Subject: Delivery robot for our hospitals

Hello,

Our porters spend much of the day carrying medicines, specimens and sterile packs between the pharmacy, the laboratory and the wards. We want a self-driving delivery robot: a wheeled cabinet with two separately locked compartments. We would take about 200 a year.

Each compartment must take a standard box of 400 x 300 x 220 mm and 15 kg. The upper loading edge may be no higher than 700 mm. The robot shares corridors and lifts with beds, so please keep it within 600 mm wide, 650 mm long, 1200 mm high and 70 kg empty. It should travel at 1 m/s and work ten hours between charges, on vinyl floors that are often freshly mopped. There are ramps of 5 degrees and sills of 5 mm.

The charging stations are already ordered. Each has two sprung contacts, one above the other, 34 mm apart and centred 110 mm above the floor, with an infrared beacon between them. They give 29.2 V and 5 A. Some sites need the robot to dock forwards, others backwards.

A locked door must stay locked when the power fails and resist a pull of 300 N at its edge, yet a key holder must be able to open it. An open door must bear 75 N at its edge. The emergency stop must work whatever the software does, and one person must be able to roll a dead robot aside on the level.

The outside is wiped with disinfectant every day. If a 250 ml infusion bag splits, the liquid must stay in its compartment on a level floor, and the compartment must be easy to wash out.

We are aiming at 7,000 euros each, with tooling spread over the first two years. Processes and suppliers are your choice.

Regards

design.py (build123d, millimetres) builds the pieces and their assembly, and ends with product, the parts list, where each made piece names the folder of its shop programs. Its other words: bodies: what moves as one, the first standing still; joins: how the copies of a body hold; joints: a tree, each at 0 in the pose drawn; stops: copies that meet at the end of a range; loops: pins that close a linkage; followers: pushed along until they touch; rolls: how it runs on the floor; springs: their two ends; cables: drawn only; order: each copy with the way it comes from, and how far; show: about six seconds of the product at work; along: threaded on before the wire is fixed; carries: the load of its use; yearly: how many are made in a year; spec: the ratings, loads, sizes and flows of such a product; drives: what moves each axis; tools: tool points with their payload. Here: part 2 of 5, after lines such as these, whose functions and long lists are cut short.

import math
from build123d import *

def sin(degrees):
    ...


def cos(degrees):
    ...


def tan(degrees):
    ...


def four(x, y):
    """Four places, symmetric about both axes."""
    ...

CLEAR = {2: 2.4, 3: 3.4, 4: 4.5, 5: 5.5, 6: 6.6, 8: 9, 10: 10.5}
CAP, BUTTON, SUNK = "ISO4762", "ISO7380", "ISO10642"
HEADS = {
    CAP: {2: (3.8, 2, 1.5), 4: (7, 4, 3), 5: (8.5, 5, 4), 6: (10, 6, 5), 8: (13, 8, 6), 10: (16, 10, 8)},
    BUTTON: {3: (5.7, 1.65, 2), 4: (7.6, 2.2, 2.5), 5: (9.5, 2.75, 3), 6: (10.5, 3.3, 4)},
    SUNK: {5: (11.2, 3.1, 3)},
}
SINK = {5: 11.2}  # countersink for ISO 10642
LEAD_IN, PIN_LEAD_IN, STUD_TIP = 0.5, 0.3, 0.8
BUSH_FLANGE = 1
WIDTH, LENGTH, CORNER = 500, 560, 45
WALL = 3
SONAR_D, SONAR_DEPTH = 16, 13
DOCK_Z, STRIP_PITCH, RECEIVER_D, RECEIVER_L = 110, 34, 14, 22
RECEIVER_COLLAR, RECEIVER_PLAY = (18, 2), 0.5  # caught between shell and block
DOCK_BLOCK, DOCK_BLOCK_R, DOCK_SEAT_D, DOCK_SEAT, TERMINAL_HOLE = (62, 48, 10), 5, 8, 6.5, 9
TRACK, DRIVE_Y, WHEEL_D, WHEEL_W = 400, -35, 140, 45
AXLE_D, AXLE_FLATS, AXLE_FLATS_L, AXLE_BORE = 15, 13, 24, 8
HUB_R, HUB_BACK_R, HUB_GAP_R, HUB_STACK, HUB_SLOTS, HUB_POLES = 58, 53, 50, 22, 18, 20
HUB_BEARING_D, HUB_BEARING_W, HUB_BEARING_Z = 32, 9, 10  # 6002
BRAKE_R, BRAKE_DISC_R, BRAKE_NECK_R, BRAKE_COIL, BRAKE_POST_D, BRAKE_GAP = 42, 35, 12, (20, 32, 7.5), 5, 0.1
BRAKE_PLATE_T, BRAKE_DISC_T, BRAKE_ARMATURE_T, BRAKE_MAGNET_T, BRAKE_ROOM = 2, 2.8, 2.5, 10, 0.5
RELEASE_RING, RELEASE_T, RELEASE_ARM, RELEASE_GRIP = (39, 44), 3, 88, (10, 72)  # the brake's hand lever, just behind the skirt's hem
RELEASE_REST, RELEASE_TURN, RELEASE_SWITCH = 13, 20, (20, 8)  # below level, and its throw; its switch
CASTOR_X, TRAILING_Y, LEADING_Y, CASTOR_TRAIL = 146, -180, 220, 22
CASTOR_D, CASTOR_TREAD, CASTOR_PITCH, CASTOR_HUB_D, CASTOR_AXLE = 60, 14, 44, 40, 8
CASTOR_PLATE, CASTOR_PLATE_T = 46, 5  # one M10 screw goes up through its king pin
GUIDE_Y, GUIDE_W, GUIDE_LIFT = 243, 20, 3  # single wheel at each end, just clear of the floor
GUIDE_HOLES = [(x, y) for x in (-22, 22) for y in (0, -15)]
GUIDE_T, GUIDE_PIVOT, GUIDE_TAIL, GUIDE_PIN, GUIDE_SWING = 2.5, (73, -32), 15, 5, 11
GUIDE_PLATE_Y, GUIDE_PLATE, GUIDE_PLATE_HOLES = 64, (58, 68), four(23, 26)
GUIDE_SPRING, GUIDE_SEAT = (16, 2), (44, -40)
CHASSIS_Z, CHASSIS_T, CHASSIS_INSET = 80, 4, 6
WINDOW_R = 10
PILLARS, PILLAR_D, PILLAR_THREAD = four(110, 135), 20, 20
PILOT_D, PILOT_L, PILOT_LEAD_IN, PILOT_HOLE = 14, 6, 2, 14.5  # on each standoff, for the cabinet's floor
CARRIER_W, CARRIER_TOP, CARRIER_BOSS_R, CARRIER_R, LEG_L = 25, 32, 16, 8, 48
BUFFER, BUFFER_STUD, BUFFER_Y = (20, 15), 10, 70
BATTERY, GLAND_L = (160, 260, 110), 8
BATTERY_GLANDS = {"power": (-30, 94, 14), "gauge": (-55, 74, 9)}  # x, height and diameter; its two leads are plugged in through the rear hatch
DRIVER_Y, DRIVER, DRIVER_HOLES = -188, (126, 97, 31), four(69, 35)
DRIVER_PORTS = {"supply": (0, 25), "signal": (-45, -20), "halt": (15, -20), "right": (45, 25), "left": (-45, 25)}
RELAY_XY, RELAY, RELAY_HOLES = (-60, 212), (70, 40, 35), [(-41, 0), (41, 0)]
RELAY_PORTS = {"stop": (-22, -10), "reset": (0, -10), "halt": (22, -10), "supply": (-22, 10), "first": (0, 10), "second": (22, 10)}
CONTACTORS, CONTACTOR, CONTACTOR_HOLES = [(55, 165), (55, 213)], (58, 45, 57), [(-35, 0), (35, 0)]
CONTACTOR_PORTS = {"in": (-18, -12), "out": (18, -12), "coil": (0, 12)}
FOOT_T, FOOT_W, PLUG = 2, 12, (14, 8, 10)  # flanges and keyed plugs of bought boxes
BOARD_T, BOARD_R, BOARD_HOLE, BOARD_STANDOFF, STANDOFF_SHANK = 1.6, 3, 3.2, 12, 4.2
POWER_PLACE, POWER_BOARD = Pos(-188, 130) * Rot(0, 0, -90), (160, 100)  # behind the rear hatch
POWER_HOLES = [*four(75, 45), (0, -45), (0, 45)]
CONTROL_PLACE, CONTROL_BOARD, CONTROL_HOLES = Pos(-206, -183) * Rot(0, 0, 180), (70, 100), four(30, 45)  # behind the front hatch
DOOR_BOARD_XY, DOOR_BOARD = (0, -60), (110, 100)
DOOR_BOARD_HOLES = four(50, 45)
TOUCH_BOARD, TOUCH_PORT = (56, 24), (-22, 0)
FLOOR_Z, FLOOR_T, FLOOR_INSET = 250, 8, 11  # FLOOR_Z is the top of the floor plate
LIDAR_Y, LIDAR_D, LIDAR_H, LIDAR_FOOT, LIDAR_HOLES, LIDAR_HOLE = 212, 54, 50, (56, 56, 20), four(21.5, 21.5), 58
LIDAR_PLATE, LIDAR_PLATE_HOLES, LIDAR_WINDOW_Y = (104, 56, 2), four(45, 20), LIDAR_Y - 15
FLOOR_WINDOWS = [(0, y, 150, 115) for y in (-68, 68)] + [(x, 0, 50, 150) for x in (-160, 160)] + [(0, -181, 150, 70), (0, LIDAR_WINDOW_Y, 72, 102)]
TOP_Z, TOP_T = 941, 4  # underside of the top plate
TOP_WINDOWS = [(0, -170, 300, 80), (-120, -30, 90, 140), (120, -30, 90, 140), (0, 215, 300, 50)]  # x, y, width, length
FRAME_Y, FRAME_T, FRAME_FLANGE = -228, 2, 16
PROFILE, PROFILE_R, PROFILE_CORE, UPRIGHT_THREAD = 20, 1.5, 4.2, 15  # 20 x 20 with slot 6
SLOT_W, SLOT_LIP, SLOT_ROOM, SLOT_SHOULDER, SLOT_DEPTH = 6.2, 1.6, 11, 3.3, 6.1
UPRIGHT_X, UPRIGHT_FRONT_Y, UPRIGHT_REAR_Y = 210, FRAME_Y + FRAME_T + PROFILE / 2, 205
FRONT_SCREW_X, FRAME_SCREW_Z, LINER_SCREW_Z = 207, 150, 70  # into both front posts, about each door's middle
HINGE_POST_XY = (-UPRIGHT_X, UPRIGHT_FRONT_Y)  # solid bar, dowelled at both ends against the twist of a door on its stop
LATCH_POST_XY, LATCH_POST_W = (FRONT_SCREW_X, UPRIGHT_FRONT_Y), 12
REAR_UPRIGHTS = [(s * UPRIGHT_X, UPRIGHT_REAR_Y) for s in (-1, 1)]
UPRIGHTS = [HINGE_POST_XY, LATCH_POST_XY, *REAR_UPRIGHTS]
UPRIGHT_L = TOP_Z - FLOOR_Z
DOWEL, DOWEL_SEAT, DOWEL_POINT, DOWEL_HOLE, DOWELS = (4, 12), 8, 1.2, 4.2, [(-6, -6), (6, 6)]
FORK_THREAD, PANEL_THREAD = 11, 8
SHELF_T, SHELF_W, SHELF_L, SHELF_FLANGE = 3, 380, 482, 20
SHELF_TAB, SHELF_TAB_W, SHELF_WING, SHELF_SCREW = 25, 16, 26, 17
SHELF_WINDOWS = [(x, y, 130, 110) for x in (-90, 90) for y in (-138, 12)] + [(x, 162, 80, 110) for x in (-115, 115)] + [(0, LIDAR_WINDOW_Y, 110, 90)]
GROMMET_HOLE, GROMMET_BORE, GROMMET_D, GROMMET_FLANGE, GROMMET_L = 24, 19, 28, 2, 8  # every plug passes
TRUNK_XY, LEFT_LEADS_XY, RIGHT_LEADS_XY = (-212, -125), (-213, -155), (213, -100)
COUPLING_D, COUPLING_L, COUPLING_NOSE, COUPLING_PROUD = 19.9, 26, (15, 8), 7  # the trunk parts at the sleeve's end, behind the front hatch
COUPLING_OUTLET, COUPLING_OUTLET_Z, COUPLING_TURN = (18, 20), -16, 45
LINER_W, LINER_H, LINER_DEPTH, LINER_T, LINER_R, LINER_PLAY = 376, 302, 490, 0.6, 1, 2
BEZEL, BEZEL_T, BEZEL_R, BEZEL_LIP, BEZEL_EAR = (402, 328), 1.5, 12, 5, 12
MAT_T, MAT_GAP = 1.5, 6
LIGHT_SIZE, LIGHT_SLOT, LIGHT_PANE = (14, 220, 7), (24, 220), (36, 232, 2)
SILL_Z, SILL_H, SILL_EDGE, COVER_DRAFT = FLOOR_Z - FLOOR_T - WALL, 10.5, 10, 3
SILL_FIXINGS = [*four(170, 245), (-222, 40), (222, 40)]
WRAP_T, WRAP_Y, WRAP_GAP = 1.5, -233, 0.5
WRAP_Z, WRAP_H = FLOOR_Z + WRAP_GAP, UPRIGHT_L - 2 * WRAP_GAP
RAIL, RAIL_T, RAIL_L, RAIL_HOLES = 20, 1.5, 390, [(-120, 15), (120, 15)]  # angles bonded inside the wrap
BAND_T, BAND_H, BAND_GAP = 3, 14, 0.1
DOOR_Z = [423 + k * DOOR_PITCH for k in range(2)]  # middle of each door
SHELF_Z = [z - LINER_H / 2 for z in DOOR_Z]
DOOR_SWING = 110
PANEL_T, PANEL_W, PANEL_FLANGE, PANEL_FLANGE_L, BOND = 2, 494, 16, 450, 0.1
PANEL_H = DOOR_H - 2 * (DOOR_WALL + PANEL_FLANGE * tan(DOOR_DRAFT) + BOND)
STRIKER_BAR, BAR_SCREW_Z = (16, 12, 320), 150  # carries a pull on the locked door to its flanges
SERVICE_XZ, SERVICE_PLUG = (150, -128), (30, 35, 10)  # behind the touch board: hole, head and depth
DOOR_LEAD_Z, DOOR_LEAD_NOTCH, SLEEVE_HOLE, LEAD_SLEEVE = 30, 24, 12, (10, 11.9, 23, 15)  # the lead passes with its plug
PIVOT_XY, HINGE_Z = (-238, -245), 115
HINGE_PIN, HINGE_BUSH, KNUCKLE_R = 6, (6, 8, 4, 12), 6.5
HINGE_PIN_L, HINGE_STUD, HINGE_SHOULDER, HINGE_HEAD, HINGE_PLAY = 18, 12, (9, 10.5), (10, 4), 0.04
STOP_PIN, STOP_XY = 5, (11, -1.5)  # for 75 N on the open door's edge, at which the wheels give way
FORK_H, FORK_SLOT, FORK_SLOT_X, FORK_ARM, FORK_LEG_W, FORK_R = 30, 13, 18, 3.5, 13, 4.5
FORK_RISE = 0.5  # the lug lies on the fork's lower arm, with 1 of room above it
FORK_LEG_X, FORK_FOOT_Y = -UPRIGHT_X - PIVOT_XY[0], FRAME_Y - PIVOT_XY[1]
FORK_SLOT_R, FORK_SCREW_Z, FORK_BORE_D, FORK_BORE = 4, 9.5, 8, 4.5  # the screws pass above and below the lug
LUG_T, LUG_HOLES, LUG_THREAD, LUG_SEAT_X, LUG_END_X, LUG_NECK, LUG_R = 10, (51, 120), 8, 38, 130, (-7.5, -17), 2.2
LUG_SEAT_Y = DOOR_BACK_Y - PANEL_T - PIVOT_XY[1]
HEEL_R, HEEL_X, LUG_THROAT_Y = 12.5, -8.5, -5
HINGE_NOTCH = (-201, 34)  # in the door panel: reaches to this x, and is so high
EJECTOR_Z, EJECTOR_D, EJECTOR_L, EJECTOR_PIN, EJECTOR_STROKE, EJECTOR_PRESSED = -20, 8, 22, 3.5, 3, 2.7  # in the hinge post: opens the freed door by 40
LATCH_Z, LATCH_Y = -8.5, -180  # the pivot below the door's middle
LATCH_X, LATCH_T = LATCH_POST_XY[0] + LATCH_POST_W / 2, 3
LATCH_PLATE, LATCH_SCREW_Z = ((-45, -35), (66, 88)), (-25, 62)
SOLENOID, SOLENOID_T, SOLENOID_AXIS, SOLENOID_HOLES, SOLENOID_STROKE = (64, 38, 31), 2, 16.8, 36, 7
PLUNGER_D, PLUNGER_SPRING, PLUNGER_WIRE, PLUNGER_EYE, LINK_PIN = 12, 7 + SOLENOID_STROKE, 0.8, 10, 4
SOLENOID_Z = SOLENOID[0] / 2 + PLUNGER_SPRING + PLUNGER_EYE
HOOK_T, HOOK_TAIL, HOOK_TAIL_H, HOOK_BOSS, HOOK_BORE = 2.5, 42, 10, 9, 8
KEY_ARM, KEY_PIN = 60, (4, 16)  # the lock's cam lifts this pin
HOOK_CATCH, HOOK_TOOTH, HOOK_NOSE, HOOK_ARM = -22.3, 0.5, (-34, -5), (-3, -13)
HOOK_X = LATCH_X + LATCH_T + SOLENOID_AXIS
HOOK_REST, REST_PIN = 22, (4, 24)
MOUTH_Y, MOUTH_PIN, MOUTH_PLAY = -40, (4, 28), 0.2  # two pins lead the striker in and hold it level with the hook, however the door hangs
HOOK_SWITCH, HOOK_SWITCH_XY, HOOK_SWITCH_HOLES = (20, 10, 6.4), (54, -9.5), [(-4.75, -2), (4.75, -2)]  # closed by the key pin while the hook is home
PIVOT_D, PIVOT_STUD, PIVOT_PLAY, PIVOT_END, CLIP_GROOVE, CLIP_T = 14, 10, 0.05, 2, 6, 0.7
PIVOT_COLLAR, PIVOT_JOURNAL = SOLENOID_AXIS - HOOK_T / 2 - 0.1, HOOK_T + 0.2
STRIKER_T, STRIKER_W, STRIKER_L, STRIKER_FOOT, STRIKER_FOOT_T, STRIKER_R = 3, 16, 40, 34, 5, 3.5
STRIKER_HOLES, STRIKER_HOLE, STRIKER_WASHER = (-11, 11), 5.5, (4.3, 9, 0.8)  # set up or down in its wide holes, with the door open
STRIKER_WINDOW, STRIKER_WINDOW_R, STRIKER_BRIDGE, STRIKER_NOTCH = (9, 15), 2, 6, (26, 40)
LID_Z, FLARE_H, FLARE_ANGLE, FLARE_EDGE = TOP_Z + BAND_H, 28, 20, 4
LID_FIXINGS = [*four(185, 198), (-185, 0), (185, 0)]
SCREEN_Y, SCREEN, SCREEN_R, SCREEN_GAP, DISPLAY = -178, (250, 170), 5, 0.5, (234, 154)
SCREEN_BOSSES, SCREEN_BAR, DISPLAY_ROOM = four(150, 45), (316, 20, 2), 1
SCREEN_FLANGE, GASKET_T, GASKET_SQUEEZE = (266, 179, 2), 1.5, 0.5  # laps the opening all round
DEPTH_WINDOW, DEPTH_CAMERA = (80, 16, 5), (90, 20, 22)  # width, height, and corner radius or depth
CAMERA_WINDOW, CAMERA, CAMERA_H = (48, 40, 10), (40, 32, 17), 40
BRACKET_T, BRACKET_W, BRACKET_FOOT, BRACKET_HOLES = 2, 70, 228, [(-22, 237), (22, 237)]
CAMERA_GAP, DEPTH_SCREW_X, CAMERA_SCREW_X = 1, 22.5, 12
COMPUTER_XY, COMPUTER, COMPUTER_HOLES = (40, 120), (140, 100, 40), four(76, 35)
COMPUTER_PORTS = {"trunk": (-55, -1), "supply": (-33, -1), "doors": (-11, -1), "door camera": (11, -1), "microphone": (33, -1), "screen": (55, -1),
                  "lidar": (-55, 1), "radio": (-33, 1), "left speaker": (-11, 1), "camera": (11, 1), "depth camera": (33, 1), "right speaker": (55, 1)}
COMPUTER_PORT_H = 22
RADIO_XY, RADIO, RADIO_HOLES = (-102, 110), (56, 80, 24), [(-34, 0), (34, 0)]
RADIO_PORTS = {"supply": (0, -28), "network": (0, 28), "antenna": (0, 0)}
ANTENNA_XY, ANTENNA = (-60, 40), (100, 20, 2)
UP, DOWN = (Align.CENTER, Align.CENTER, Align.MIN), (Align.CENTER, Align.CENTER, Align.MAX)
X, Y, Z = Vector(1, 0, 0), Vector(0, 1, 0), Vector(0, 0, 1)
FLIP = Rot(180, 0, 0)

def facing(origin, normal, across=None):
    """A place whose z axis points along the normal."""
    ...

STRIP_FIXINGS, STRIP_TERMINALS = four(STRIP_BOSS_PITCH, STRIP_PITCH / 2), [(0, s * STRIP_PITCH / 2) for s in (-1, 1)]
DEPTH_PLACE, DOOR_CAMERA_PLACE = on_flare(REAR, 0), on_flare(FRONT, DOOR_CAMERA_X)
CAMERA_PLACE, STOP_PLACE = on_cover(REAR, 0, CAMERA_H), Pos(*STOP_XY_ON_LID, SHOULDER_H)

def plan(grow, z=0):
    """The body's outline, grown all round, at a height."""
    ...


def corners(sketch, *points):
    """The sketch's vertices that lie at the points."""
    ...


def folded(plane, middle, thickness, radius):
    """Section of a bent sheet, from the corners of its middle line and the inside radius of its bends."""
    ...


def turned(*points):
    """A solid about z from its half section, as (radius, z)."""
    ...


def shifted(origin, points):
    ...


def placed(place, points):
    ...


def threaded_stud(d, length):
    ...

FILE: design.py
def make_charging_block():
    """Insulator behind the shell: takes the strips' bosses and the docking receiver."""
    with BuildPart() as block:
        with BuildSketch():
            RectangleRounded(*DOCK_BLOCK[:2], DOCK_BLOCK_R)
        extrude(amount=-DOCK_BLOCK[2])
        with Locations(*STRIP_FIXINGS):
            CounterBoreHole(CLEAR[4] / 2, DOCK_SEAT_D / 2, DOCK_SEAT, DOCK_BLOCK[2])
        with Locations(*STRIP_TERMINALS):
            Hole(TERMINAL_HOLE / 2, DOCK_BLOCK[2])
        CounterBoreHole((RECEIVER_D + RECEIVER_PLAY) / 2, (RECEIVER_COLLAR[0] + RECEIVER_PLAY) / 2, RECEIVER_COLLAR[1], DOCK_BLOCK[2])
        chamfer(block.faces().sort_by(Axis.Z)[-1].edges().filter_by(GeomType.CIRCLE).sort_by(SortBy.RADIUS)[-1], LEAD_IN)
    return block.part


# ---------------------------------------------------------------- cabinet

DOWEL_FIXINGS = shifted(HINGE_POST_XY, DOWELS)
RAILS = [Rot(0, 0, turn) * Pos(0, WRAP_T + BOND - across / 2) for turn, across in ((90, WIDTH), (180, LENGTH), (270, WIDTH))]
WRAP_FIXINGS = [xy for rail in RAILS for xy in placed(rail, RAIL_HOLES)]
LIDAR_FIXINGS = shifted((0, LIDAR_Y), LIDAR_PLATE_HOLES)
FLOOR_THREADS = SILL_FIXINGS + WRAP_FIXINGS + LIDAR_FIXINGS


def make_floor_plate():
    with BuildPart() as floor:
        with BuildSketch():
            add(plan(-FLOOR_INSET))
            for x, y, width, length in FLOOR_WINDOWS:
                with Locations((x, y)):
                    RectangleRounded(width, length, WINDOW_R, mode=Mode.SUBTRACT)
            for places, d in (([TRUNK_XY], GROMMET_HOLE), (PILLARS, PILOT_HOLE), (DOWEL_FIXINGS, DOWEL_HOLE), (FLOOR_THREADS, 4)):
                with Locations(*places):
                    Circle(d / 2, mode=Mode.SUBTRACT)
        extrude(amount=FLOOR_T)
        with Locations(*[Pos(x, y) * FLIP for x, y in UPRIGHTS]):
            CounterSinkHole(CLEAR[5] / 2, SINK[5] / 2, FLOOR_T, 90)
    return floor.part


def make_lidar_plate():
    """The lidar hangs from it; it is screwed from above onto four spacers on the cabinet's floor."""
    with BuildPart() as plate:
        with BuildSketch():
            RectangleRounded(*LIDAR_PLATE[:2], WINDOW_R - 2)
            for places, d in ((LIDAR_PLATE_HOLES, CLEAR[4]), (LIDAR_HOLES, CLEAR[3])):
                with Locations(*places):
                    Circle(d / 2, mode=Mode.SUBTRACT)
        extrude(amount=LIDAR_PLATE[2])
    return plate.part


TOP_BOX_FIXINGS = shifted(COMPUTER_XY, COMPUTER_HOLES) + shifted(RADIO_XY, RADIO_HOLES)
DOOR_BOARD_FIXINGS = shifted(DOOR_BOARD_XY, DOOR_BOARD_HOLES)
TOP_GROMMETS = [TRUNK_XY, LEFT_LEADS_XY, RIGHT_LEADS_XY]


def make_top_plate():
    with BuildPart() as top:
        with BuildSketch():
            add(plan(-BAND_T - BAND_GAP))
            for x, y, width, length in TOP_WINDOWS:
                with Locations((x, y)):
                    RectangleRounded(width, length, WINDOW_R, mode=Mode.SUBTRACT)
            for places, d in ((UPRIGHTS, CLEAR[5]), (LID_FIXINGS, CLEAR[4]), (WRAP_FIXINGS + TOP_BOX_FIXINGS, 4), (DOOR_BOARD_FIXINGS, STANDOFF_SHANK),
                              (DOWEL_FIXINGS, DOWEL_HOLE), (TOP_GROMMETS, GROMMET_HOLE)):
                with Locations(*places):
                    Circle(d / 2, mode=Mode.SUBTRACT)
        extrude(amount=TOP_T)
    return top.part


def profile_section():
    """Slot 6 profile, 20 x 20, for hammer nuts."""
    face, floor = PROFILE / 2, SLOT_ROOM / 2 - (SLOT_DEPTH - SLOT_SHOULDER)
    half = [(face + 1, SLOT_W / 2), (face - SLOT_LIP, SLOT_W / 2), (face - SLOT_LIP, SLOT_ROOM / 2), (face - SLOT_SHOULDER, SLOT_ROOM / 2), (face - SLOT_DEPTH, floor)]
    with BuildSketch() as section:
        RectangleRounded(PROFILE, PROFILE, PROFILE_R)
        with PolarLocations(0, 4):
            Polygon(*half, *[(x, -y) for x, y in reversed(half)], align=None, mode=Mode.SUBTRACT)
        Circle(PROFILE_CORE / 2, mode=Mode.SUBTRACT)
    return section.sketch


UPRIGHT_ENDS = [Pos(0, 0, UPRIGHT_L), FLIP]


def make_upright():
    with BuildPart() as upright:
        extrude(profile_section(), amount=UPRIGHT_L)
        with Locations(*UPRIGHT_ENDS):
            Hole(5 / 2, UPRIGHT_THREAD)
    return upright.part


# The shelf's tabs as x, the y of the post's face that they lie on, and the way that this face looks
SHELF_TABS = [(s * FRONT_SCREW_X, UPRIGHT_FRONT_Y + PROFILE / 2, 1) for s in (-1, 1)] + [(x, y - PROFILE / 2, -1) for x, y in REAR_UPRIGHTS]


def make_shelf():
    """About its top face, on which a liner slides; both ends are folded down, and four wings end in tabs that are screwed to the posts."""
    t = SHELF_T
    front, rear = (FRAME_Y + FRAME_T + y for y in (t / 2, SHELF_L - t / 2))
    with BuildPart() as shelf:
        extrude(folded(Plane.YZ, [(front, -SHELF_FLANGE), (front, -t / 2), (rear, -t / 2), (rear, -SHELF_FLANGE)], t, t), amount=SHELF_W / 2, both=True)
        with BuildSketch():
            for x, y, width, length in SHELF_WINDOWS:
                with Locations((x, y)):
                    RectangleRounded(width, length, WINDOW_R)
        extrude(amount=-t, mode=Mode.SUBTRACT)
        with BuildSketch():
            with Locations(*[(x - math.copysign(SHELF_TAB_W / 2, x), y + way * (SHELF_WING + 3 * t) / 2) for x, y, way in SHELF_TABS]):
                Rectangle(2 * SHELF_TAB_W, SHELF_WING - 3 * t)
        extrude(amount=-t)
        for x, y, way in SHELF_TABS:
            wing = [(y + way * t / 2, SHELF_TAB), (y + way * t / 2, -t / 2), (y + way * SHELF_WING, -t / 2)]
            extrude(folded(Plane.YZ.offset(x), wing, t, t), amount=SHELF_TAB_W / 2, both=True)
            with Locations(facing((x, y, SHELF_SCREW), Y)):
                Hole(CLEAR[4] / 2, 2 * t)
    return shelf.part


def make_liner():
    """Floor and both sides of a compartment, about the middle of its mouth."""
    t, top = LINER_T, LINER_H / 2
    wall, floor = (LINER_W - t) / 2, t / 2 - top
    with BuildPart() as liner:
        extrude(folded(Plane.XZ, [(-wall, top), (-wall, floor), (wall, floor), (wall, top)], t, LINER_R), amount=LINER_DEPTH, dir=Y)
    return liner.part


def make_liner_back():
    """Back and roof in one; the light shines in through a slot in the roof."""
    t = LINER_T
    roof, back, foot = (LINER_H - t) / 2, LINER_DEPTH - t / 2, t + BOND - LINER_H / 2
    with BuildPart() as sheet:
        extrude(folded(Plane.YZ, [(0, roof), (back, roof), (back, foot)], t, LINER_R), amount=LINER_W / 2 - t - BOND, both=True)
        fillet(sheet.edges().filter_by(Axis.Y).group_by(Axis.Z)[0], LINER_R)
        with BuildSketch(Plane.XY.offset(roof)):
            with Locations((0, -FRAME_Y)):
                RectangleRounded(*LIGHT_SLOT, 4)
        extrude(amount=t, both=True, mode=Mode.SUBTRACT)
    return sheet.part


BEZEL_HOLES = four(FRONT_SCREW_X, LINER_SCREW_Z)


def make_liner_bezel():
    """Welded round the liner's mouth: the door seals on it, and four screws in its ears hold the liner."""
    with BuildPart() as bezel:
        with BuildSketch(Plane.XZ):
            RectangleRounded(*BEZEL, BEZEL_R)
            with GridLocations(0, 2 * LINER_SCREW_Z, 1, 2):
                SlotCenterToCenter(2 * FRONT_SCREW_X, BEZEL_EAR)
            RectangleRounded(LINER_W - 2 * BEZEL_LIP, LINER_H - 2 * BEZEL_LIP, BEZEL_R - BEZEL_LIP, mode=Mode.SUBTRACT)
            with Locations(*BEZEL_HOLES):
                Circle(CLEAR[4] / 2, mode=Mode.SUBTRACT)
        extrude(amount=BEZEL_T)
    return bezel.part


def make_light_pane():
    """Bonded under the slot in a liner's roof."""
    with BuildPart() as window:
        with BuildSketch():
            RectangleRounded(*LIGHT_PANE[:2], WINDOW_R)
        extrude(amount=-LIGHT_PANE[2])
    return window.part


def make_mat():
    """Lies on a compartment's floor, and comes out for washing."""
    with BuildPart() as mat:
        with BuildSketch():
            RectangleRounded(LINER_W - 2 * (LINER_T + MAT_GAP), LINER_DEPTH - 2 * MAT_GAP, WINDOW_R)
        extrude(amount=MAT_T)
    return mat.part


FRAME_Z, FRAME_W = FLOOR_Z + UPRIGHT_L / 2, WIDTH - 2 * (WRAP_T + BOND)
FRAME_FIXINGS, LINER_FIXINGS = ([xz for z in DOOR_Z for xz in shifted((0, z), holes)] for holes in (four(FRONT_SCREW_X, FRAME_SCREW_Z), BEZEL_HOLES))
FORK_FIXINGS = [(-UPRIGHT_X, z + k * HINGE_Z + FORK_RISE + s * FORK_SCREW_Z) for z in DOOR_Z for k in (-1, 1) for s in (-1, 1)]
EJECTORS, DOOR_LEADS = ([(-UPRIGHT_X, z + rise) for z in DOOR_Z] for rise in (EJECTOR_Z, DOOR_LEAD_Z))
SHELF_FIXINGS = [(s * FRONT_SCREW_X, z + SHELF_SCREW) for z in SHELF_Z for s in (-1, 1)]


def on_post(post_xy, way, points):
    """Places on the front or the back of a front post, for those of the points (x, z) that lie on it."""
    return [facing(way * PROFILE / 2 + X * (x - post_xy[0]) + Z * (z - FLOOR_Z), way) for x, z in points if x * post_xy[0] > 0]


def panel_holes(post_xy):
    return on_post(post_xy, -Y, FRAME_FIXINGS + LINER_FIXINGS) + on_post(post_xy, Y, SHELF_FIXINGS)


POST_FORK_HOLES, POST_EJECTOR_HOLES, POST_LEAD_HOLES = (on_post(HINGE_POST_XY, -Y, points) for points in (FORK_FIXINGS, EJECTORS, DOOR_LEADS))
POST_DOWEL_HOLES = [Pos(x, y) * end for end in UPRIGHT_ENDS for x, y in DOWELS]
POST_LATCH_HOLES = [facing((-LATCH_POST_W / 2, 0, z + LATCH_Z + rise - FLOOR_Z), -X) for z in DOOR_Z for rise in LATCH_SCREW_Z]


def make_hinge_post():
    with BuildPart() as post:
        Box(PROFILE, PROFILE, UPRIGHT_L, align=UP)
        for places, d, depth in ((UPRIGHT_ENDS, 5, UPRIGHT_THREAD), (POST_DOWEL_HOLES, DOWEL[0], DOWEL_SEAT), (POST_FORK_HOLES, 4, FORK_THREAD),
                                 (panel_holes(HINGE_POST_XY), 4, PANEL_THREAD), (POST_EJECTOR_HOLES, EJECTOR_D, PROFILE), (POST_LEAD_HOLES, SLEEVE_HOLE, PROFILE)):
            with Locations(*places):
                Hole(d / 2, depth)
        with Locations(*[place * Pos(0, 0, -DOWEL_SEAT) * FLIP for place in POST_DOWEL_HOLES]):
            Cone(DOWEL[0] / 2, 0, DOWEL_POINT, align=UP, mode=Mode.SUBTRACT)
    return post.part


def make_latch_post():
    """The latches' screws pass through it from the compartments' side."""
    with BuildPart() as post:
        Box(LATCH_POST_W, PROFILE, UPRIGHT_L, align=UP)
        for places, d, depth in ((UPRIGHT_ENDS, 5, UPRIGHT_THREAD), (panel_holes(LATCH_POST_XY), 4, PANEL_THREAD), (POST_LATCH_HOLES, CLEAR[4], LATCH_POST_W)):
            with Locations(*places):
                Hole(d / 2, depth)
    return post.part

def make_front_frame():
    """The liners' bezels lie on it; its flanges are bonded inside the wrap's front edges."""
    t, half = FRAME_T, (FRAME_W - FRAME_T) / 2
    with BuildPart() as frame:
        extrude(folded(Plane.XY, [(-half, FRAME_FLANGE), (-half, t / 2), (half, t / 2), (half, FRAME_FLANGE)], t, t), amount=WRAP_H / 2, both=True)
        with BuildSketch(Plane.XZ):
            with Locations(*[(0, z - FRAME_Z) for z in DOOR_Z]):
                RectangleRounded(LINER_W + 2 * LINER_PLAY, LINER_H + 2 * LINER_PLAY, LINER_PLAY)
                with Locations((FRAME_W / 2, LATCH_Z)):
                    RectangleRounded(2 * STRIKER_NOTCH[0], STRIKER_NOTCH[1], 1)
            for places, d in ((FRAME_FIXINGS + LINER_FIXINGS + FORK_FIXINGS, CLEAR[4]), (EJECTORS, CLEAR[EJECTOR_D]), (DOOR_LEADS, SLEEVE_HOLE + 1)):
                with Locations(*[(x, z - FRAME_Z) for x, z in places]):
                    Circle(d / 2)
        extrude(amount=-FRAME_FLANGE, mode=Mode.SUBTRACT)
    return frame.part


# ---------------------------------------------------------------- doors, hinges and latches

LUG_FIXINGS = [(PIVOT_XY[0] + x, k * HINGE_Z) for k in (-1, 1) for x in LUG_HOLES]
STRIKER_FIXINGS = [(HOOK_X, LATCH_Z + z) for z in STRIKER_HOLES]
BAR_FIXINGS = [(HOOK_X, s * BAR_SCREW_Z) for s in (-1, 1)]


def make_door_panel():
    """The door's back; its two flanges are bonded into the skin."""
    t, half = PANEL_T, (PANEL_H - PANEL_T) / 2
    with BuildPart() as panel:
        extrude(folded(Plane.YZ, [(-PANEL_FLANGE, half), (-t / 2, half), (-t / 2, -half), (-PANEL_FLANGE, -half)], t, t), amount=PANEL_FLANGE_L / 2, both=True)
        with BuildSketch(Plane.XZ):
            RectangleRounded(PANEL_W, PANEL_H - 6 * t, 2)
        extrude(amount=t)
        with BuildSketch(Plane.XZ):
            for z, height in ((-HINGE_Z, HINGE_NOTCH[1]), (HINGE_Z, HINGE_NOTCH[1]), (DOOR_LEAD_Z, DOOR_LEAD_NOTCH)):
                with Locations((HINGE_NOTCH[0], z)):
                    RectangleRounded(WIDTH / 4, height, 2, align=(Align.MAX, Align.CENTER))
            for places, d in ((LUG_FIXINGS + STRIKER_FIXINGS + BAR_FIXINGS, CLEAR[4]), ([SERVICE_XZ], SERVICE_PLUG[0])):
                with Locations(*places):
                    Circle(d / 2)
        extrude(amount=t, mode=Mode.SUBTRACT)
    return panel.part


BAR_HOLES = [facing((0, 0, z), Y) for _, z in STRIKER_FIXINGS + BAR_FIXINGS]


def make_striker_bar():
    """Bonded and screwed inside the door's latch edge; the striker is screwed into it."""
    with BuildPart() as bar:
        Box(*STRIKER_BAR, align=(Align.CENTER, Align.MAX, Align.CENTER))
        with Locations(*BAR_HOLES):
            Hole(4 / 2, STRIKER_BAR[1])
    return bar.part


def fork_outline():
    near, far = FORK_LEG_X - FORK_LEG_W / 2, FORK_LEG_X + FORK_LEG_W / 2
    throat = (math.sqrt(KNUCKLE_R**2 - FORK_ARM**2), FORK_ARM)
    with BuildSketch() as outline:
        Circle(KNUCKLE_R)
        Polygon((0, -KNUCKLE_R), (far, -KNUCKLE_R), (far, FORK_FOOT_Y), (near, FORK_FOOT_Y), (near, FORK_ARM), (0, FORK_ARM), align=None)
        fillet(corners(outline, throat, (near, FORK_ARM)), FORK_R)
    return outline.sketch


def make_hinge_fork():
    """The fixed half of a hinge: a gooseneck that the door's edge swings behind."""
    with BuildPart() as fork:
        extrude(fork_outline(), amount=FORK_H / 2, both=True)
        with BuildSketch(Plane.XZ):
            RectangleRounded(2 * FORK_SLOT_X, FORK_SLOT, FORK_SLOT_R)
        extrude(amount=KNUCKLE_R + 0.5, both=True, mode=Mode.SUBTRACT)
        with BuildSketch(Plane.XZ.offset(KNUCKLE_R)):
            RectangleRounded(2 * (FORK_SLOT_X + LEAD_IN), FORK_SLOT + 2 * LEAD_IN, FORK_SLOT_R + LEAD_IN)
        extrude(amount=-LEAD_IN, taper=45, mode=Mode.SUBTRACT)
        for end, pin in ((Pos(0, 0, FORK_H / 2), HINGE_SHOULDER[0]), (Pos(0, 0, -FORK_H / 2) * FLIP, HINGE_PIN)):
            for xy, d in (((0, 0), pin), (STOP_XY, STOP_PIN)):
                with Locations(Pos(xy) * end):
                    CounterSinkHole(d / 2, d / 2 + PIN_LEAD_IN, FORK_H / 2, 90)
        with Locations(*[facing((FORK_LEG_X, -KNUCKLE_R, s * FORK_SCREW_Z), -Y) for s in (-1, 1)]):
            CounterBoreHole(CLEAR[4] / 2, FORK_BORE_D / 2, FORK_BORE, KNUCKLE_R + FORK_FOOT_Y)
    return fork.part


def make_hinge_pin():
    """About its shoulder, which slides in the fork's upper arm and presses the lug onto the lower one; nut and spring go on from outside."""
    shank, shoulder, high = (HINGE_PIN - HINGE_PLAY) / 2, (HINGE_SHOULDER[0] - HINGE_PLAY) / 2, HINGE_SHOULDER[1]
    with BuildPart() as pin:
        add(turned((0, -HINGE_PIN_L), (shank, -HINGE_PIN_L), (shank, 0), (shoulder, 0), (shoulder, high), (0, high)))
        with Locations((0, 0, -HINGE_PIN_L)):
            add(threaded_stud(HINGE_PIN, HINGE_STUD))
        with BuildSketch(Plane.XY.offset(high)):
            RegularPolygon(HINGE_HEAD[0] / 2, 6, major_radius=False)
        extrude(amount=HINGE_HEAD[1])
    return pin.part


def lug_outline():
    open_at = math.degrees(math.atan2(STOP_XY[1], STOP_XY[0])) + DOOR_SWING  # where the stop pin meets the heel
    root, tip = ((r * cos(open_at) - STOP_PIN / 2 * sin(open_at), r * sin(open_at) + STOP_PIN / 2 * cos(open_at)) for r in (0, HEEL_R))
    neck, belly = LUG_NECK
    throat, shoulder = (math.sqrt(KNUCKLE_R**2 - LUG_THROAT_Y**2), LUG_THROAT_Y), (FORK_SLOT_X - 3, neck)
    with BuildSketch() as outline:
        Circle(KNUCKLE_R)
        Polygon(root, tip, (HEEL_X, tip[1]), (HEEL_X, 5), (-5, -6), (3, belly), (LUG_HOLES[0], belly), (LUG_END_X, neck), (LUG_END_X, LUG_SEAT_Y),
                (LUG_SEAT_X, LUG_SEAT_Y), (LUG_SEAT_X, neck), shoulder, (shoulder[0] - 3, LUG_THROAT_Y), (0, LUG_THROAT_Y), align=None)
        fillet(corners(outline, (LUG_SEAT_X, neck), shoulder, throat, (root[0] - 1.3, 5.4)), LUG_R)
    return outline.sketch


def make_hinge_lug():
    """The door's half of a hinge; its heel meets the fork's stop pin when the door is fully open."""
    with BuildPart() as lug:
        extrude(lug_outline(), amount=LUG_T / 2, both=True)
        with Locations(Pos(0, 0, LUG_T / 2), Pos(0, 0, -LUG_T / 2) * FLIP):
            CounterSinkHole(HINGE_BUSH[1] / 2, HINGE_BUSH[1] / 2 + PIN_LEAD_IN, LUG_T, 90)
        with Locations(*[facing((x, LUG_SEAT_Y, 0), Y) for x in LUG_HOLES]):
            Hole(4 / 2, LUG_THREAD)
    return lug.part


def striker_section():
    """A T about the middle of its foot's seat: the pull on the tongue doesn't pry the foot."""
    with BuildSketch(Plane.YZ) as section:
        Rectangle(STRIKER_FOOT_T, STRIKER_FOOT, align=(Align.MIN, Align.CENTER))
        Rectangle(STRIKER_L, STRIKER_T, align=(Align.MIN, Align.CENTER))
        fillet(corners(section, *[(STRIKER_FOOT_T, s * STRIKER_T / 2) for s in (-1, 1)]), STRIKER_R)
        chamfer(section.vertices().group_by(Axis.X)[-1], 2 * LEAD_IN)
    return section.sketch


def striker_window():
    with BuildSketch() as window:
        with Locations((0, STRIKER_L - STRIKER_BRIDGE)):
            RectangleRounded(*STRIKER_WINDOW, STRIKER_WINDOW_R, align=(Align.CENTER, Align.MAX))
    return window.sketch


def make_striker():
    """The hook stands in its window, on a greased face."""
    with BuildPart() as striker:
        extrude(striker_section(), amount=STRIKER_W / 2, both=True)
        extrude(striker_window(), amount=STRIKER_T, both=True, mode=Mode.SUBTRACT)
        with Locations(*[facing((0, 0, z), -Y) for z in STRIKER_HOLES]):
            Hole(STRIKER_HOLE / 2, STRIKER_FOOT_T)
    return striker.part


LATCH_FIXINGS = [(UPRIGHT_FRONT_Y - LATCH_Y, z) for z in LATCH_SCREW_Z]
SOLENOID_FIXINGS = [(HOOK_TAIL, SOLENOID_Z + s * SOLENOID_HOLES / 2) for s in (-1, 1)]
REST_XY = (HOOK_REST, -(HOOK_TAIL_H + REST_PIN[0]) / 2)
MOUTH_FIXINGS = [(MOUTH_Y, s * ((STRIKER_T + MOUTH_PIN[0]) / 2 + MOUTH_PLAY)) for s in (-1, 1)]
HOOK_SWITCH_FIXINGS = shifted(HOOK_SWITCH_XY, HOOK_SWITCH_HOLES)


def make_latch_plate():
    (y0, z0), (y1, z1) = LATCH_PLATE
    with BuildPart() as plate:
        with BuildSketch():
            with Locations(((y0 + y1) / 2, (z0 + z1) / 2)):
                RectangleRounded(y1 - y0, z1 - z0, 4)
            for places, d in ((LATCH_FIXINGS, 4), (SOLENOID_FIXINGS, CLEAR[4]), ([(0, 0)], CLEAR[6]), ([REST_XY], REST_PIN[0]),
                              (MOUTH_FIXINGS, MOUTH_PIN[0]), (HOOK_SWITCH_FIXINGS, 2)):
                with Locations(*places):
                    Circle(d / 2, mode=Mode.SUBTRACT)
        extrude(amount=LATCH_T)
    return plate.part


def make_hook():
    """Its catch is level with its pivot, so a pull on the door doesn't open it; the shutting door pushes the ramp aside."""
    top, bottom = HOOK_ARM
    with BuildPart() as hook:
        with BuildSketch() as outline:
            Circle(HOOK_BOSS)
            Polygon((0, top), (HOOK_CATCH, top), (HOOK_CATCH, HOOK_TOOTH), (HOOK_CATCH - 2, HOOK_TOOTH), HOOK_NOSE, (HOOK_NOSE[0], bottom), (-HOOK_BOSS, bottom), (0, -HOOK_BOSS), align=None)
            fillet(corners(outline, (HOOK_NOSE[0], bottom), (-HOOK_BOSS, bottom)), 4)
            with Locations((KEY_ARM / 2, 0)):
                SlotCenterToCenter(KEY_ARM, HOOK_TAIL_H)
            Circle(HOOK_BORE / 2, mode=Mode.SUBTRACT)
            with Locations((KEY_ARM, 0)):
                Circle(KEY_PIN[0] / 2, mode=Mode.SUBTRACT)
            with Locations((HOOK_TAIL + 0.5, 0)):
                SlotCenterToCenter(3, LINK_PIN + 0.3, mode=Mode.SUBTRACT)
        extrude(amount=HOOK_T / 2, both=True)
    return hook.part


CLIP_Z = PIVOT_COLLAR + PIVOT_JOURNAL


def make_hook_pivot():
    r, groove, end = (HOOK_BORE - PIVOT_PLAY) / 2, CLIP_Z + CLIP_T + 0.1, CLIP_Z + CLIP_T + PIVOT_END
    with BuildPart() as pivot:
        add(turned((0, 0), (PIVOT_D / 2, 0), (PIVOT_D / 2, PIVOT_COLLAR), (r, PIVOT_COLLAR), (r, CLIP_Z), (CLIP_GROOVE / 2, CLIP_Z), (CLIP_GROOVE / 2, groove),
                   (r, groove), (r, end - LEAD_IN), (r - LEAD_IN, end), (0, end)))
        add(threaded_stud(6, PIVOT_STUD))
    return pivot.part


# ---------------------------------------------------------------- inside the lid


def make_screen_gasket():
    with BuildPart() as gasket:
        with BuildSketch():
            RectangleRounded(*SCREEN_FLANGE[:2], SCREEN_R)
            RectangleRounded(*[side + 2 * SCREEN_GAP for side in SCREEN], SCREEN_R + SCREEN_GAP, mode=Mode.SUBTRACT)
        extrude(amount=GASKET_T)
    return gasket.part


def make_screen_bar():
    with BuildPart() as bar:
        with BuildSketch():
            RectangleRounded(*SCREEN_BAR[:2], 4)
            with Locations(*[(x, 0) for x, _ in SCREEN_BOSSES[:2]]):
                Circle(CLEAR[4] / 2, mode=Mode.SUBTRACT)
        extrude(amount=-SCREEN_BAR[2])
    return bar.part


# The cameras' backs, about the lid tray's origin
DEPTH_BACK = DEPTH_PLACE * Pos(0, 0, -WALL - CAMERA_GAP - DEPTH_CAMERA[2])
CAMERA_BACK = Pos(0, 0, FLARE_H + BOND) * CAMERA_PLACE * Pos(0, 0, -WALL - CAMERA_GAP - CAMERA[2])
CAMERA_FIXINGS = [back * Pos(s * x, 0, -BRACKET_T) * FLIP for back, x in ((DEPTH_BACK, DEPTH_SCREW_X), (CAMERA_BACK, CAMERA_SCREW_X)) for s in (-1, 1)]


def make_camera_bracket():
    """Stands on the lid tray's floor and holds both cameras behind their windows."""
    t, floor = BRACKET_T, WALL + BRACKET_T / 2
    low, high = ((back * Pos(0, 0, -t / 2)).position for back in (DEPTH_BACK, CAMERA_BACK))
    knee = (high.Y - low.Y + low.Z * tan(FLARE_ANGLE) + high.Z * tan(COVER_DRAFT)) / (tan(FLARE_ANGLE) + tan(COVER_DRAFT))
    top = high.Z + CAMERA[1] / 2 - 4
    middle = [(BRACKET_FOOT, floor), *[(low.Y + (z - low.Z) * tan(FLARE_ANGLE), z) for z in (floor, knee)], (high.Y - (top - high.Z) * tan(COVER_DRAFT), top)]
    with BuildPart() as bracket:
        extrude(folded(Plane.YZ, middle, t, t), amount=BRACKET_W / 2, both=True)
        with Locations(*[(x, y, WALL) for x, y in BRACKET_HOLES]):
            Hole(CLEAR[4] / 2, 2 * t)
        with Locations(*CAMERA_FIXINGS):
            Hole(CLEAR[3] / 2, 2 * t)
    return bracket.part


def bare_board(size, holes=()):
    with BuildPart() as board:
        with BuildSketch():
            RectangleRounded(*size, BOARD_R)
            for xy in holes:
                with Locations(xy):
                    Circle(BOARD_HOLE / 2, mode=Mode.SUBTRACT)
        extrude(amount=BOARD_T)
    return board.part


def make_power_board():
    return bare_board(POWER_BOARD, POWER_HOLES)


def make_control_board():
    return bare_board(CONTROL_BOARD, CONTROL_HOLES)


def make_door_board():
    return bare_board(DOOR_BOARD, DOOR_BOARD_HOLES)


def make_touch_board():
    return bare_board(TOUCH_BOARD)


# ---------------------------------------------------------------- bought: drive and wheels

HUB_SIDE, HUB_LID = WHEEL_W / 2, HUB_BEARING_Z + HUB_BEARING_W  # the hub motor's z points outward from its middle
AXLE_END = CASTOR_X + CARRIER_W / 2 - AXLE_FLATS_L - TRACK / 2


def make_hub_axle():
    with BuildPart() as axle:
        with Locations((0, 0, AXLE_END)):
            Cylinder(AXLE_D / 2, HUB_LID - AXLE_END, align=UP)
            chamfer(axle.edges().group_by(Axis.Z)[0], LEAD_IN)
            Cylinder(AXLE_BORE / 2, -AXLE_END, align=UP, mode=Mode.SUBTRACT)  # the lead's way out
            with GridLocations(0, AXLE_FLATS + AXLE_D, 1, 2):
                Box(AXLE_D, AXLE_D, AXLE_FLATS_L, align=UP, mode=Mode.SUBTRACT)
    return axle.part


def make_hub_stator():
    with BuildPart() as stator:
        with BuildSketch():
            Circle(HUB_GAP_R - 0.5)
            Circle(HUB_GAP_R - 3, mode=Mode.SUBTRACT)
            with PolarLocations(HUB_GAP_R, HUB_SLOTS, 180 / HUB_SLOTS):
                Rectangle(8, 2.5, mode=Mode.SUBTRACT)
            with PolarLocations(39, HUB_SLOTS):
                Rectangle(18, 6)
            Circle(32)
            Circle(26, mode=Mode.SUBTRACT)
        extrude(amount=HUB_STACK / 2, both=True)
        Cylinder(27, 4)
        Cylinder(10, 2 * HUB_BEARING_Z)
        Cylinder(AXLE_D / 2, WHEEL_W, mode=Mode.SUBTRACT)
    return stator.part


def make_hub_windings():
    with BuildPart() as coil:
        with BuildSketch(Plane.YZ.offset(33)):
            RectangleRounded(11, HUB_STACK + 7, 3)
            Rectangle(6, HUB_STACK, mode=Mode.SUBTRACT)
        extrude(amount=13)
    with BuildPart() as windings:
        with PolarLocations(0, HUB_SLOTS):
            add(coil.part)
        add(turned((34, -HUB_STACK / 2 - 2), (37, -HUB_STACK / 2 - 2), (37, -HUB_STACK / 2 - 5), (34, -HUB_STACK / 2 - 5)))  # the phases' links
    return windings.part


def make_hub_encoder():
    """Ring board with the Hall sensors and the encoder's reader."""
    with BuildPart() as encoder:
        add(turned((10, -2), (25, -2), (25, -3.6), (10, -3.6)))
        with Locations((0, 0, -3.6)):
            with PolarLocations(19, 4, angular_range=160):
                Box(5, 6, 5, align=DOWN)
    return encoder.part


def make_hub_magnets():
    with BuildPart() as magnets:
        Cylinder(HUB_BACK_R, HUB_STACK)
        Cylinder(HUB_GAP_R, HUB_STACK, mode=Mode.SUBTRACT)
        with PolarLocations(HUB_GAP_R, HUB_POLES):
            Box(5, 1.5, HUB_STACK, mode=Mode.SUBTRACT)
    return magnets.part


def make_hub_shell():
    seat = HUB_BEARING_D / 2
    return turned((0, HUB_SIDE), (22, HUB_SIDE), (24, HUB_SIDE - 1), (HUB_BACK_R - 4, HUB_SIDE - 1), (HUB_BACK_R - 2, HUB_SIDE), (HUB_R, HUB_SIDE), (HUB_R, -HUB_LID),
                  (HUB_BACK_R, -HUB_LID), (HUB_BACK_R, HUB_LID), (seat + 4, HUB_LID), (seat + 4, HUB_BEARING_Z), (seat, HUB_BEARING_Z), (seat, HUB_LID),
                  (seat - 2, HUB_LID), (seat - 2, HUB_LID + 1), (0, HUB_LID + 1))


def make_hub_cover():
    seat, bore = HUB_BEARING_D / 2, AXLE_D / 2 + 0.3
    with BuildPart() as cover:
        add(turned((bore, -HUB_SIDE), (HUB_R, -HUB_SIDE), (HUB_R, -HUB_LID), (seat + 4, -HUB_LID), (seat + 4, -HUB_BEARING_Z), (seat, -HUB_BEARING_Z),
                   (seat, -HUB_LID), (seat - 2, -HUB_LID), (seat - 2, -HUB_LID - 1), (bore, -HUB_LID - 1)))
        with Locations((0, 0, -HUB_SIDE)):
            with PolarLocations(HUB_R - 3, 6):
                Cylinder(2.5, 1.5, align=DOWN)  # screw heads
    return cover.part


# The brake, inboard of the cover and drawn released. Without current, springs in the magnet clamp the disc between armature and plate
BRAKE_PLATE_Z = -HUB_SIDE - BRAKE_ROOM
BRAKE_DISC_Z = BRAKE_PLATE_Z - BRAKE_PLATE_T - BRAKE_GAP
BRAKE_ARMATURE_Z = BRAKE_DISC_Z - BRAKE_DISC_T - BRAKE_GAP
BRAKE_MAGNET_Z = BRAKE_ARMATURE_Z - BRAKE_ARMATURE_T
BRAKE_POST_R = (BRAKE_R + BRAKE_DISC_R) / 2
RELEASE_Z, RELEASE_SWITCH_R = BRAKE_MAGNET_Z - (BRAKE_MAGNET_T + RELEASE_T) / 2, RELEASE_RING[1] + RELEASE_SWITCH[1]


def make_brake_coil():
    inside, outside, depth = BRAKE_COIL
    return make_sleeve(2 * inside, 2 * outside, BRAKE_MAGNET_Z - depth, BRAKE_MAGNET_Z)


def make_brake_magnet():
    """Fast on the axle; three posts carry the plate and guide the armature."""
    with BuildPart() as magnet:
        add(make_sleeve(AXLE_D, 2 * BRAKE_R, BRAKE_MAGNET_Z - BRAKE_MAGNET_T, BRAKE_MAGNET_Z))
        add(make_brake_coil(), mode=Mode.SUBTRACT)
        with Locations((0, 0, BRAKE_MAGNET_Z)):
            with PolarLocations(BRAKE_POST_R, 3):
                Cylinder(BRAKE_POST_D / 2, BRAKE_PLATE_Z - BRAKE_MAGNET_Z, align=UP)
        add(make_sleeve(2 * BRAKE_NECK_R + 2, 2 * BRAKE_R, BRAKE_PLATE_Z - BRAKE_PLATE_T, BRAKE_PLATE_Z))
        with Locations((0, RELEASE_SWITCH_R, BRAKE_MAGNET_Z)):  # the lever's switch, where the lead leaves
            Box(RELEASE_SWITCH[0], RELEASE_SWITCH_R - RELEASE_RING[0], BRAKE_MAGNET_T, align=(Align.CENTER, Align.MAX, Align.MAX))
        add(make_sleeve(2 * RELEASE_RING[0] - BRAKE_GAP, 2 * RELEASE_RING[1] + 1, RELEASE_Z - BRAKE_GAP, RELEASE_Z + RELEASE_T + BRAKE_GAP), mode=Mode.SUBTRACT)
    return magnet.part


def make_brake_lever():
    """Pulled down, its ring draws the armature off the disc, and stays there."""
    (inside, outside), (d, length) = RELEASE_RING, RELEASE_GRIP
    with BuildPart() as lever:
        with BuildSketch(Plane.XY.offset(RELEASE_Z)):
            Circle(outside)
            with Locations((RELEASE_ARM / 2, 0)):
                SlotCenterToCenter(RELEASE_ARM, d + 2)
            Circle(inside, mode=Mode.SUBTRACT)
        extrude(amount=RELEASE_T)
        with Locations((RELEASE_ARM, 0, RELEASE_Z)):
            Cylinder(d / 2, length, align=UP)
        fillet(lever.edges().group_by(Axis.Z)[-1], 3)
    return lever.part


def make_brake_armature():
    with BuildPart() as armature:
        with BuildSketch(Plane.XY.offset(BRAKE_ARMATURE_Z)):
            Circle(BRAKE_R)
            Circle(BRAKE_NECK_R + 1, mode=Mode.SUBTRACT)
            with PolarLocations(BRAKE_POST_R, 3):
                Circle(BRAKE_POST_D / 2 + BRAKE_GAP, mode=Mode.SUBTRACT)
        extrude(amount=-BRAKE_ARMATURE_T)
    return armature.part


def make_brake_disc():
    """Turns with the hub's cover, on a splined neck."""
    bore, back = AXLE_D / 2 + 1, BRAKE_DISC_Z - BRAKE_DISC_T
    return turned((bore, -HUB_SIDE), (BRAKE_NECK_R, -HUB_SIDE), (BRAKE_NECK_R, BRAKE_DISC_Z), (BRAKE_DISC_R, BRAKE_DISC_Z), (BRAKE_DISC_R, back), (bore, back))


def make_hub_bearing(bore, outside):
    with BuildPart() as ring:
        Cylinder(outside / 2, HUB_BEARING_W)
        Cylinder(bore / 2, HUB_BEARING_W, mode=Mode.SUBTRACT)
    return ring.part


def tyre(diameter, width, bore, shoulder):
    with BuildPart() as tread:
        Cylinder(diameter / 2, width)
        fillet(tread.edges().filter_by(GeomType.CIRCLE), shoulder)
        Cylinder(bore / 2, width, mode=Mode.SUBTRACT)
    return tread.part


def make_drive_tyre():
    return tyre(WHEEL_D, WHEEL_W, 2 * HUB_R, 8)


CASTOR_DROP, CASTOR_RACE = CHASSIS_Z - CASTOR_D / 2, 13


def make_castor_plate():
    with BuildPart() as plate:
        with BuildSketch():
            Circle(CASTOR_PLATE / 2)
        extrude(amount=-CASTOR_PLATE_T)
        Cylinder(15, CASTOR_RACE, align=DOWN)  # inner race
        with Locations((0, 0, -CASTOR_RACE + 2)):
            Cylinder(17, 2, align=DOWN)
        Hole(CLEAR[10] / 2, CASTOR_RACE)
    return plate.part


def make_castor_fork():
    top, bottom = -CASTOR_PLATE_T - 0.05, -CASTOR_RACE - 4
    with BuildPart() as fork:
        add(turned((15.03, top), (23, top), (23, bottom), (0, bottom), (0, -CASTOR_RACE - 0.05), (17.03, -CASTOR_RACE - 0.05), (17.03, 2.05 - CASTOR_RACE), (15.03, 2.05 - CASTOR_RACE)))
        with BuildSketch(Plane.YZ):
            Polygon((-20, bottom), (-CASTOR_TRAIL - 10, -CASTOR_DROP), (-CASTOR_TRAIL + 7, -CASTOR_DROP - 7), (16, bottom), align=None)
            with Locations((-CASTOR_TRAIL, -CASTOR_DROP)):
                Circle(11)
                Circle(CASTOR_AXLE / 2 + 0.03, mode=Mode.SUBTRACT)
        extrude(amount=(CASTOR_PITCH - CASTOR_TREAD) / 2 - 0.5, both=True)
        Hole(HEADS[CAP][10][0] / 2 + 0.5, CHASSIS_Z)  # the screw's way, between the wheels
    return fork.part


def dished_hub(width, bore=0):
    rim, side = CASTOR_HUB_D / 2, width / 2
    half = [(bore / 2, side), (7, side), (8, side - 3), (rim - 3, side - 3), (rim - 2, side), (rim, side)]
    return turned(*half, *[(r, -z) for r, z in reversed(half)])


def make_castor_hubs():
    with BuildPart() as hubs:
        Cylinder(CASTOR_AXLE / 2, CASTOR_PITCH)
        with Locations((0, 0, -CASTOR_PITCH / 2), (0, 0, CASTOR_PITCH / 2)):
            add(dished_hub(CASTOR_TREAD))
    return hubs.part


def make_castor_tyre():
    return tyre(CASTOR_D, CASTOR_TREAD, CASTOR_HUB_D, 3)


GUIDE_CHEEK, GUIDE_DROP = GUIDE_W / 2 + 0.5, CASTOR_DROP - GUIDE_LIFT
GUIDE_SPRING_L, GUIDE_PEG_R = -GUIDE_SEAT[1] - GUIDE_T, GUIDE_SPRING[0] / 2 - GUIDE_SPRING[1] - 0.2


def make_guide_bracket():
    """Of the sprung castor: carries the arm's pivot, and the pin that ends its swing."""
    (y, z), cheek = GUIDE_PIVOT, GUIDE_CHEEK + GUIDE_T + 0.1
    with BuildPart() as bracket:
        with BuildSketch(Plane.YZ):
            with Locations((y + GUIDE_TAIL / 2, z)):
                SlotCenterToCenter(GUIDE_TAIL, 14)
                Rectangle(GUIDE_TAIL + 14, -z, align=(Align.CENTER, Align.MIN))
        extrude(amount=cheek + GUIDE_T, both=True)
        Box(2 * cheek, 4 * y, CASTOR_D, align=DOWN, mode=Mode.SUBTRACT)
        for along, d in ((y, CASTOR_AXLE), (y + GUIDE_TAIL, GUIDE_PIN)):
            with Locations(facing((0, along, z), X)):
                Cylinder(d / 2, 2 * cheek)
        with BuildSketch():
            with Locations((0, GUIDE_PLATE_Y)):
                RectangleRounded(*GUIDE_PLATE, 4)
                with Locations(*GUIDE_PLATE_HOLES):
                    Circle(CLEAR[4] / 2, mode=Mode.SUBTRACT)
        extrude(amount=-GUIDE_T)
        with Locations((0, GUIDE_SEAT[0], -GUIDE_T)):
            Cylinder(GUIDE_PEG_R, 4, align=DOWN)
    return bracket.part


def make_guide_arm():
    (y, z), axle = GUIDE_PIVOT, (0, -GUIDE_DROP)
    with BuildPart() as arm:
        with BuildSketch(Plane.YZ):
            SlotCenterPoint((y / 2, (z - GUIDE_DROP) / 2), axle, 14)
            SlotCenterPoint((y + GUIDE_TAIL / 2, z), GUIDE_PIVOT, 18)
            with Locations(GUIDE_PIVOT):
                Circle(CASTOR_AXLE / 2 + 0.03, mode=Mode.SUBTRACT)
            SlotArc(CenterArc(GUIDE_PIVOT, GUIDE_TAIL, 0, GUIDE_SWING), GUIDE_PIN + 0.06, mode=Mode.SUBTRACT)
        extrude(amount=GUIDE_CHEEK + GUIDE_T, both=True)
        Box(2 * GUIDE_CHEEK, 4 * y, CASTOR_D, align=DOWN, mode=Mode.SUBTRACT)
        with Locations(facing((0, *axle), X)):
            Cylinder(CASTOR_AXLE / 2, 2 * GUIDE_CHEEK + 9)
        with Locations((0, *GUIDE_SEAT)):
            Box(2 * GUIDE_CHEEK, GUIDE_SPRING[0] + 2, GUIDE_T, align=DOWN)
            Cylinder(GUIDE_PEG_R, 4, align=UP)
    return arm.part


def make_guide_fork():
    cheek, drop = GUIDE_CHEEK, GUIDE_DROP
    with BuildPart() as fork:
        with BuildSketch(Plane.YZ):
            Polygon((-20, 0), (-7, -drop), (7, -drop), (7, 0), align=None)
            with Locations((0, -drop)):
                Circle(7)
        extrude(amount=cheek + GUIDE_T, both=True)
        Box(2 * cheek, CASTOR_D, CASTOR_D, align=DOWN, mode=Mode.SUBTRACT)
        with Locations(facing((0, 0, -drop), X)):
            Cylinder(CASTOR_AXLE / 2, 2 * cheek + 9)
        with BuildSketch():
            with Locations((0, GUIDE_HOLES[1][1] / 2)):
                RectangleRounded(58, 29, 4)
            with Locations(*GUIDE_HOLES):
                Circle(CLEAR[5] / 2, mode=Mode.SUBTRACT)
        extrude(amount=-CASTOR_PLATE_T)
    return fork.part


def make_guide_hub():
    return dished_hub(GUIDE_W, CASTOR_AXLE + 0.06)


def make_guide_tyre():
    return tyre(CASTOR_D, GUIDE_W, CASTOR_HUB_D, 4)


def make_bush(bore, outside, length, flange):
    end = BUSH_FLANGE - length
    return turned((bore / 2, BUSH_FLANGE), (flange / 2, BUSH_FLANGE), (flange / 2, 0), (outside / 2, 0), (outside / 2, end + 0.5), (outside / 2 - 0.3, end), (bore / 2, end))

def make_buffer():
    """About the face from which its stud stands."""
    r, height = BUFFER[0] / 2, BUFFER[1]
    return turned((0, BUFFER_STUD), (6 / 2, BUFFER_STUD), (6 / 2, 0), (r, 0), (r, -height), (0, -height))


# ---------------------------------------------------------------- bought: electrics


def flanged_box(size, holes, plugs):
    """A unit with a screw flange at each side, and keyed plugs standing at the given places."""
    with BuildPart() as box:
        Box(*size, align=UP)
        fillet(box.edges().filter_by(Axis.Z), 3)
        with BuildSketch():
            RectangleRounded(size[0] + 2 * FOOT_W, size[1], 3)
            with Locations(*holes):
                Circle(CLEAR[4] / 2, mode=Mode.SUBTRACT)
        extrude(amount=FOOT_T)
        with Locations(*plugs):
            Box(*PLUG, align=UP)
            with Locations((0, PLUG[1] / 2, 0)):
                Box(4, 3, PLUG[2] - 3, align=UP)
    return box.part


def on_top(size, ports):
    return {name: Pos(x, y, size[2]) for name, (x, y) in ports.items()}


DRIVER_PLUGS, RELAY_PLUGS, RADIO_PLUGS = on_top(DRIVER, DRIVER_PORTS), on_top(RELAY, RELAY_PORTS), on_top(RADIO, RADIO_PORTS)
CONTACTOR_PLUGS = on_top(CONTACTOR, CONTACTOR_PORTS)
COMPUTER_PLUGS = {name: facing((x, s * COMPUTER[1] / 2, COMPUTER_PORT_H), Y * s) for name, (x, s) in COMPUTER_PORTS.items()}
GLANDS = {name: facing((x, BATTERY[1] / 2, z), Y) for name, (x, z, _) in BATTERY_GLANDS.items()}
LIDAR_SOCKET = facing((0, -LIDAR_FOOT[1] / 2, LIDAR_FOOT[2] / 2), -Y)


def make_motor_driver():
    return flanged_box(DRIVER, DRIVER_HOLES, DRIVER_PLUGS.values())


def make_safety_relay():
    return flanged_box(RELAY, RELAY_HOLES, RELAY_PLUGS.values())


def make_contactor():
    return flanged_box(CONTACTOR, CONTACTOR_HOLES, CONTACTOR_PLUGS.values())


def make_radio():
    return flanged_box(RADIO, RADIO_HOLES, RADIO_PLUGS.values())


def make_computer():
    with BuildPart() as computer:
        add(flanged_box(COMPUTER, COMPUTER_HOLES, COMPUTER_PLUGS.values()))
        with Locations((0, 0, COMPUTER[2])):
            with GridLocations(9, 0, 14, 1):
                Box(6, COMPUTER[1], 9, align=DOWN, mode=Mode.SUBTRACT)  # between the fins
    return computer.part


def make_antenna():
    with BuildPart() as antenna:
        Box(*ANTENNA, align=DOWN)
    return antenna.part


def make_battery():
    with BuildPart() as battery:
        Box(*BATTERY, align=UP)
        fillet(battery.edges(), 4)
        for name, (_, _, d) in BATTERY_GLANDS.items():
            with Locations(GLANDS[name]):
                Cylinder(d / 2, GLAND_L, align=UP)
    return battery.part


def make_lidar():
    with BuildPart() as lidar:
        with BuildSketch():
            RectangleRounded(*LIDAR_FOOT[:2], 8)
        extrude(amount=LIDAR_FOOT[2])
        Cylinder(LIDAR_D / 2, LIDAR_H, align=UP)
        fillet(lidar.edges().group_by(Axis.Z)[-1], 3)
        with Locations(*[Pos(x, y) * FLIP for x, y in LIDAR_HOLES]):
            Hole(3 / 2, 6)
        with Locations(LIDAR_SOCKET):
            Box(*PLUG, align=UP)
    return lidar.part


def make_trunk_socket():
    """About its mouth."""
    with BuildPart() as socket:
        Cylinder(COUPLING_D / 2, COUPLING_L, align=UP)
        Cylinder(COUPLING_NOSE[0] / 2 + 0.05, COUPLING_NOSE[1], align=UP, mode=Mode.SUBTRACT)
    return socket.part


COUPLING_TAIL = facing((0, 0, COUPLING_OUTLET_Z), X)


def make_trunk_plug():
    with BuildPart() as plug:
        Cylinder(COUPLING_D / 2, COUPLING_L, align=DOWN)
        Cylinder(COUPLING_NOSE[0] / 2, COUPLING_NOSE[1], align=UP)
        chamfer(plug.edges().group_by(Axis.Z)[-1], LEAD_IN)
        with Locations(COUPLING_TAIL):
            Cylinder(COUPLING_OUTLET[0] / 2, COUPLING_OUTLET[1], align=UP)
    return plug.part


SONAR_W = SONAR_D + 6
END_SONAR_SOCKET = Pos(0, 0, -SONAR_DEPTH) * FLIP
SIDE_SONAR_SOCKET = facing((0, -SONAR_W / 2, -(SONAR_DEPTH + WALL) / 2 - 0.5), -Y)
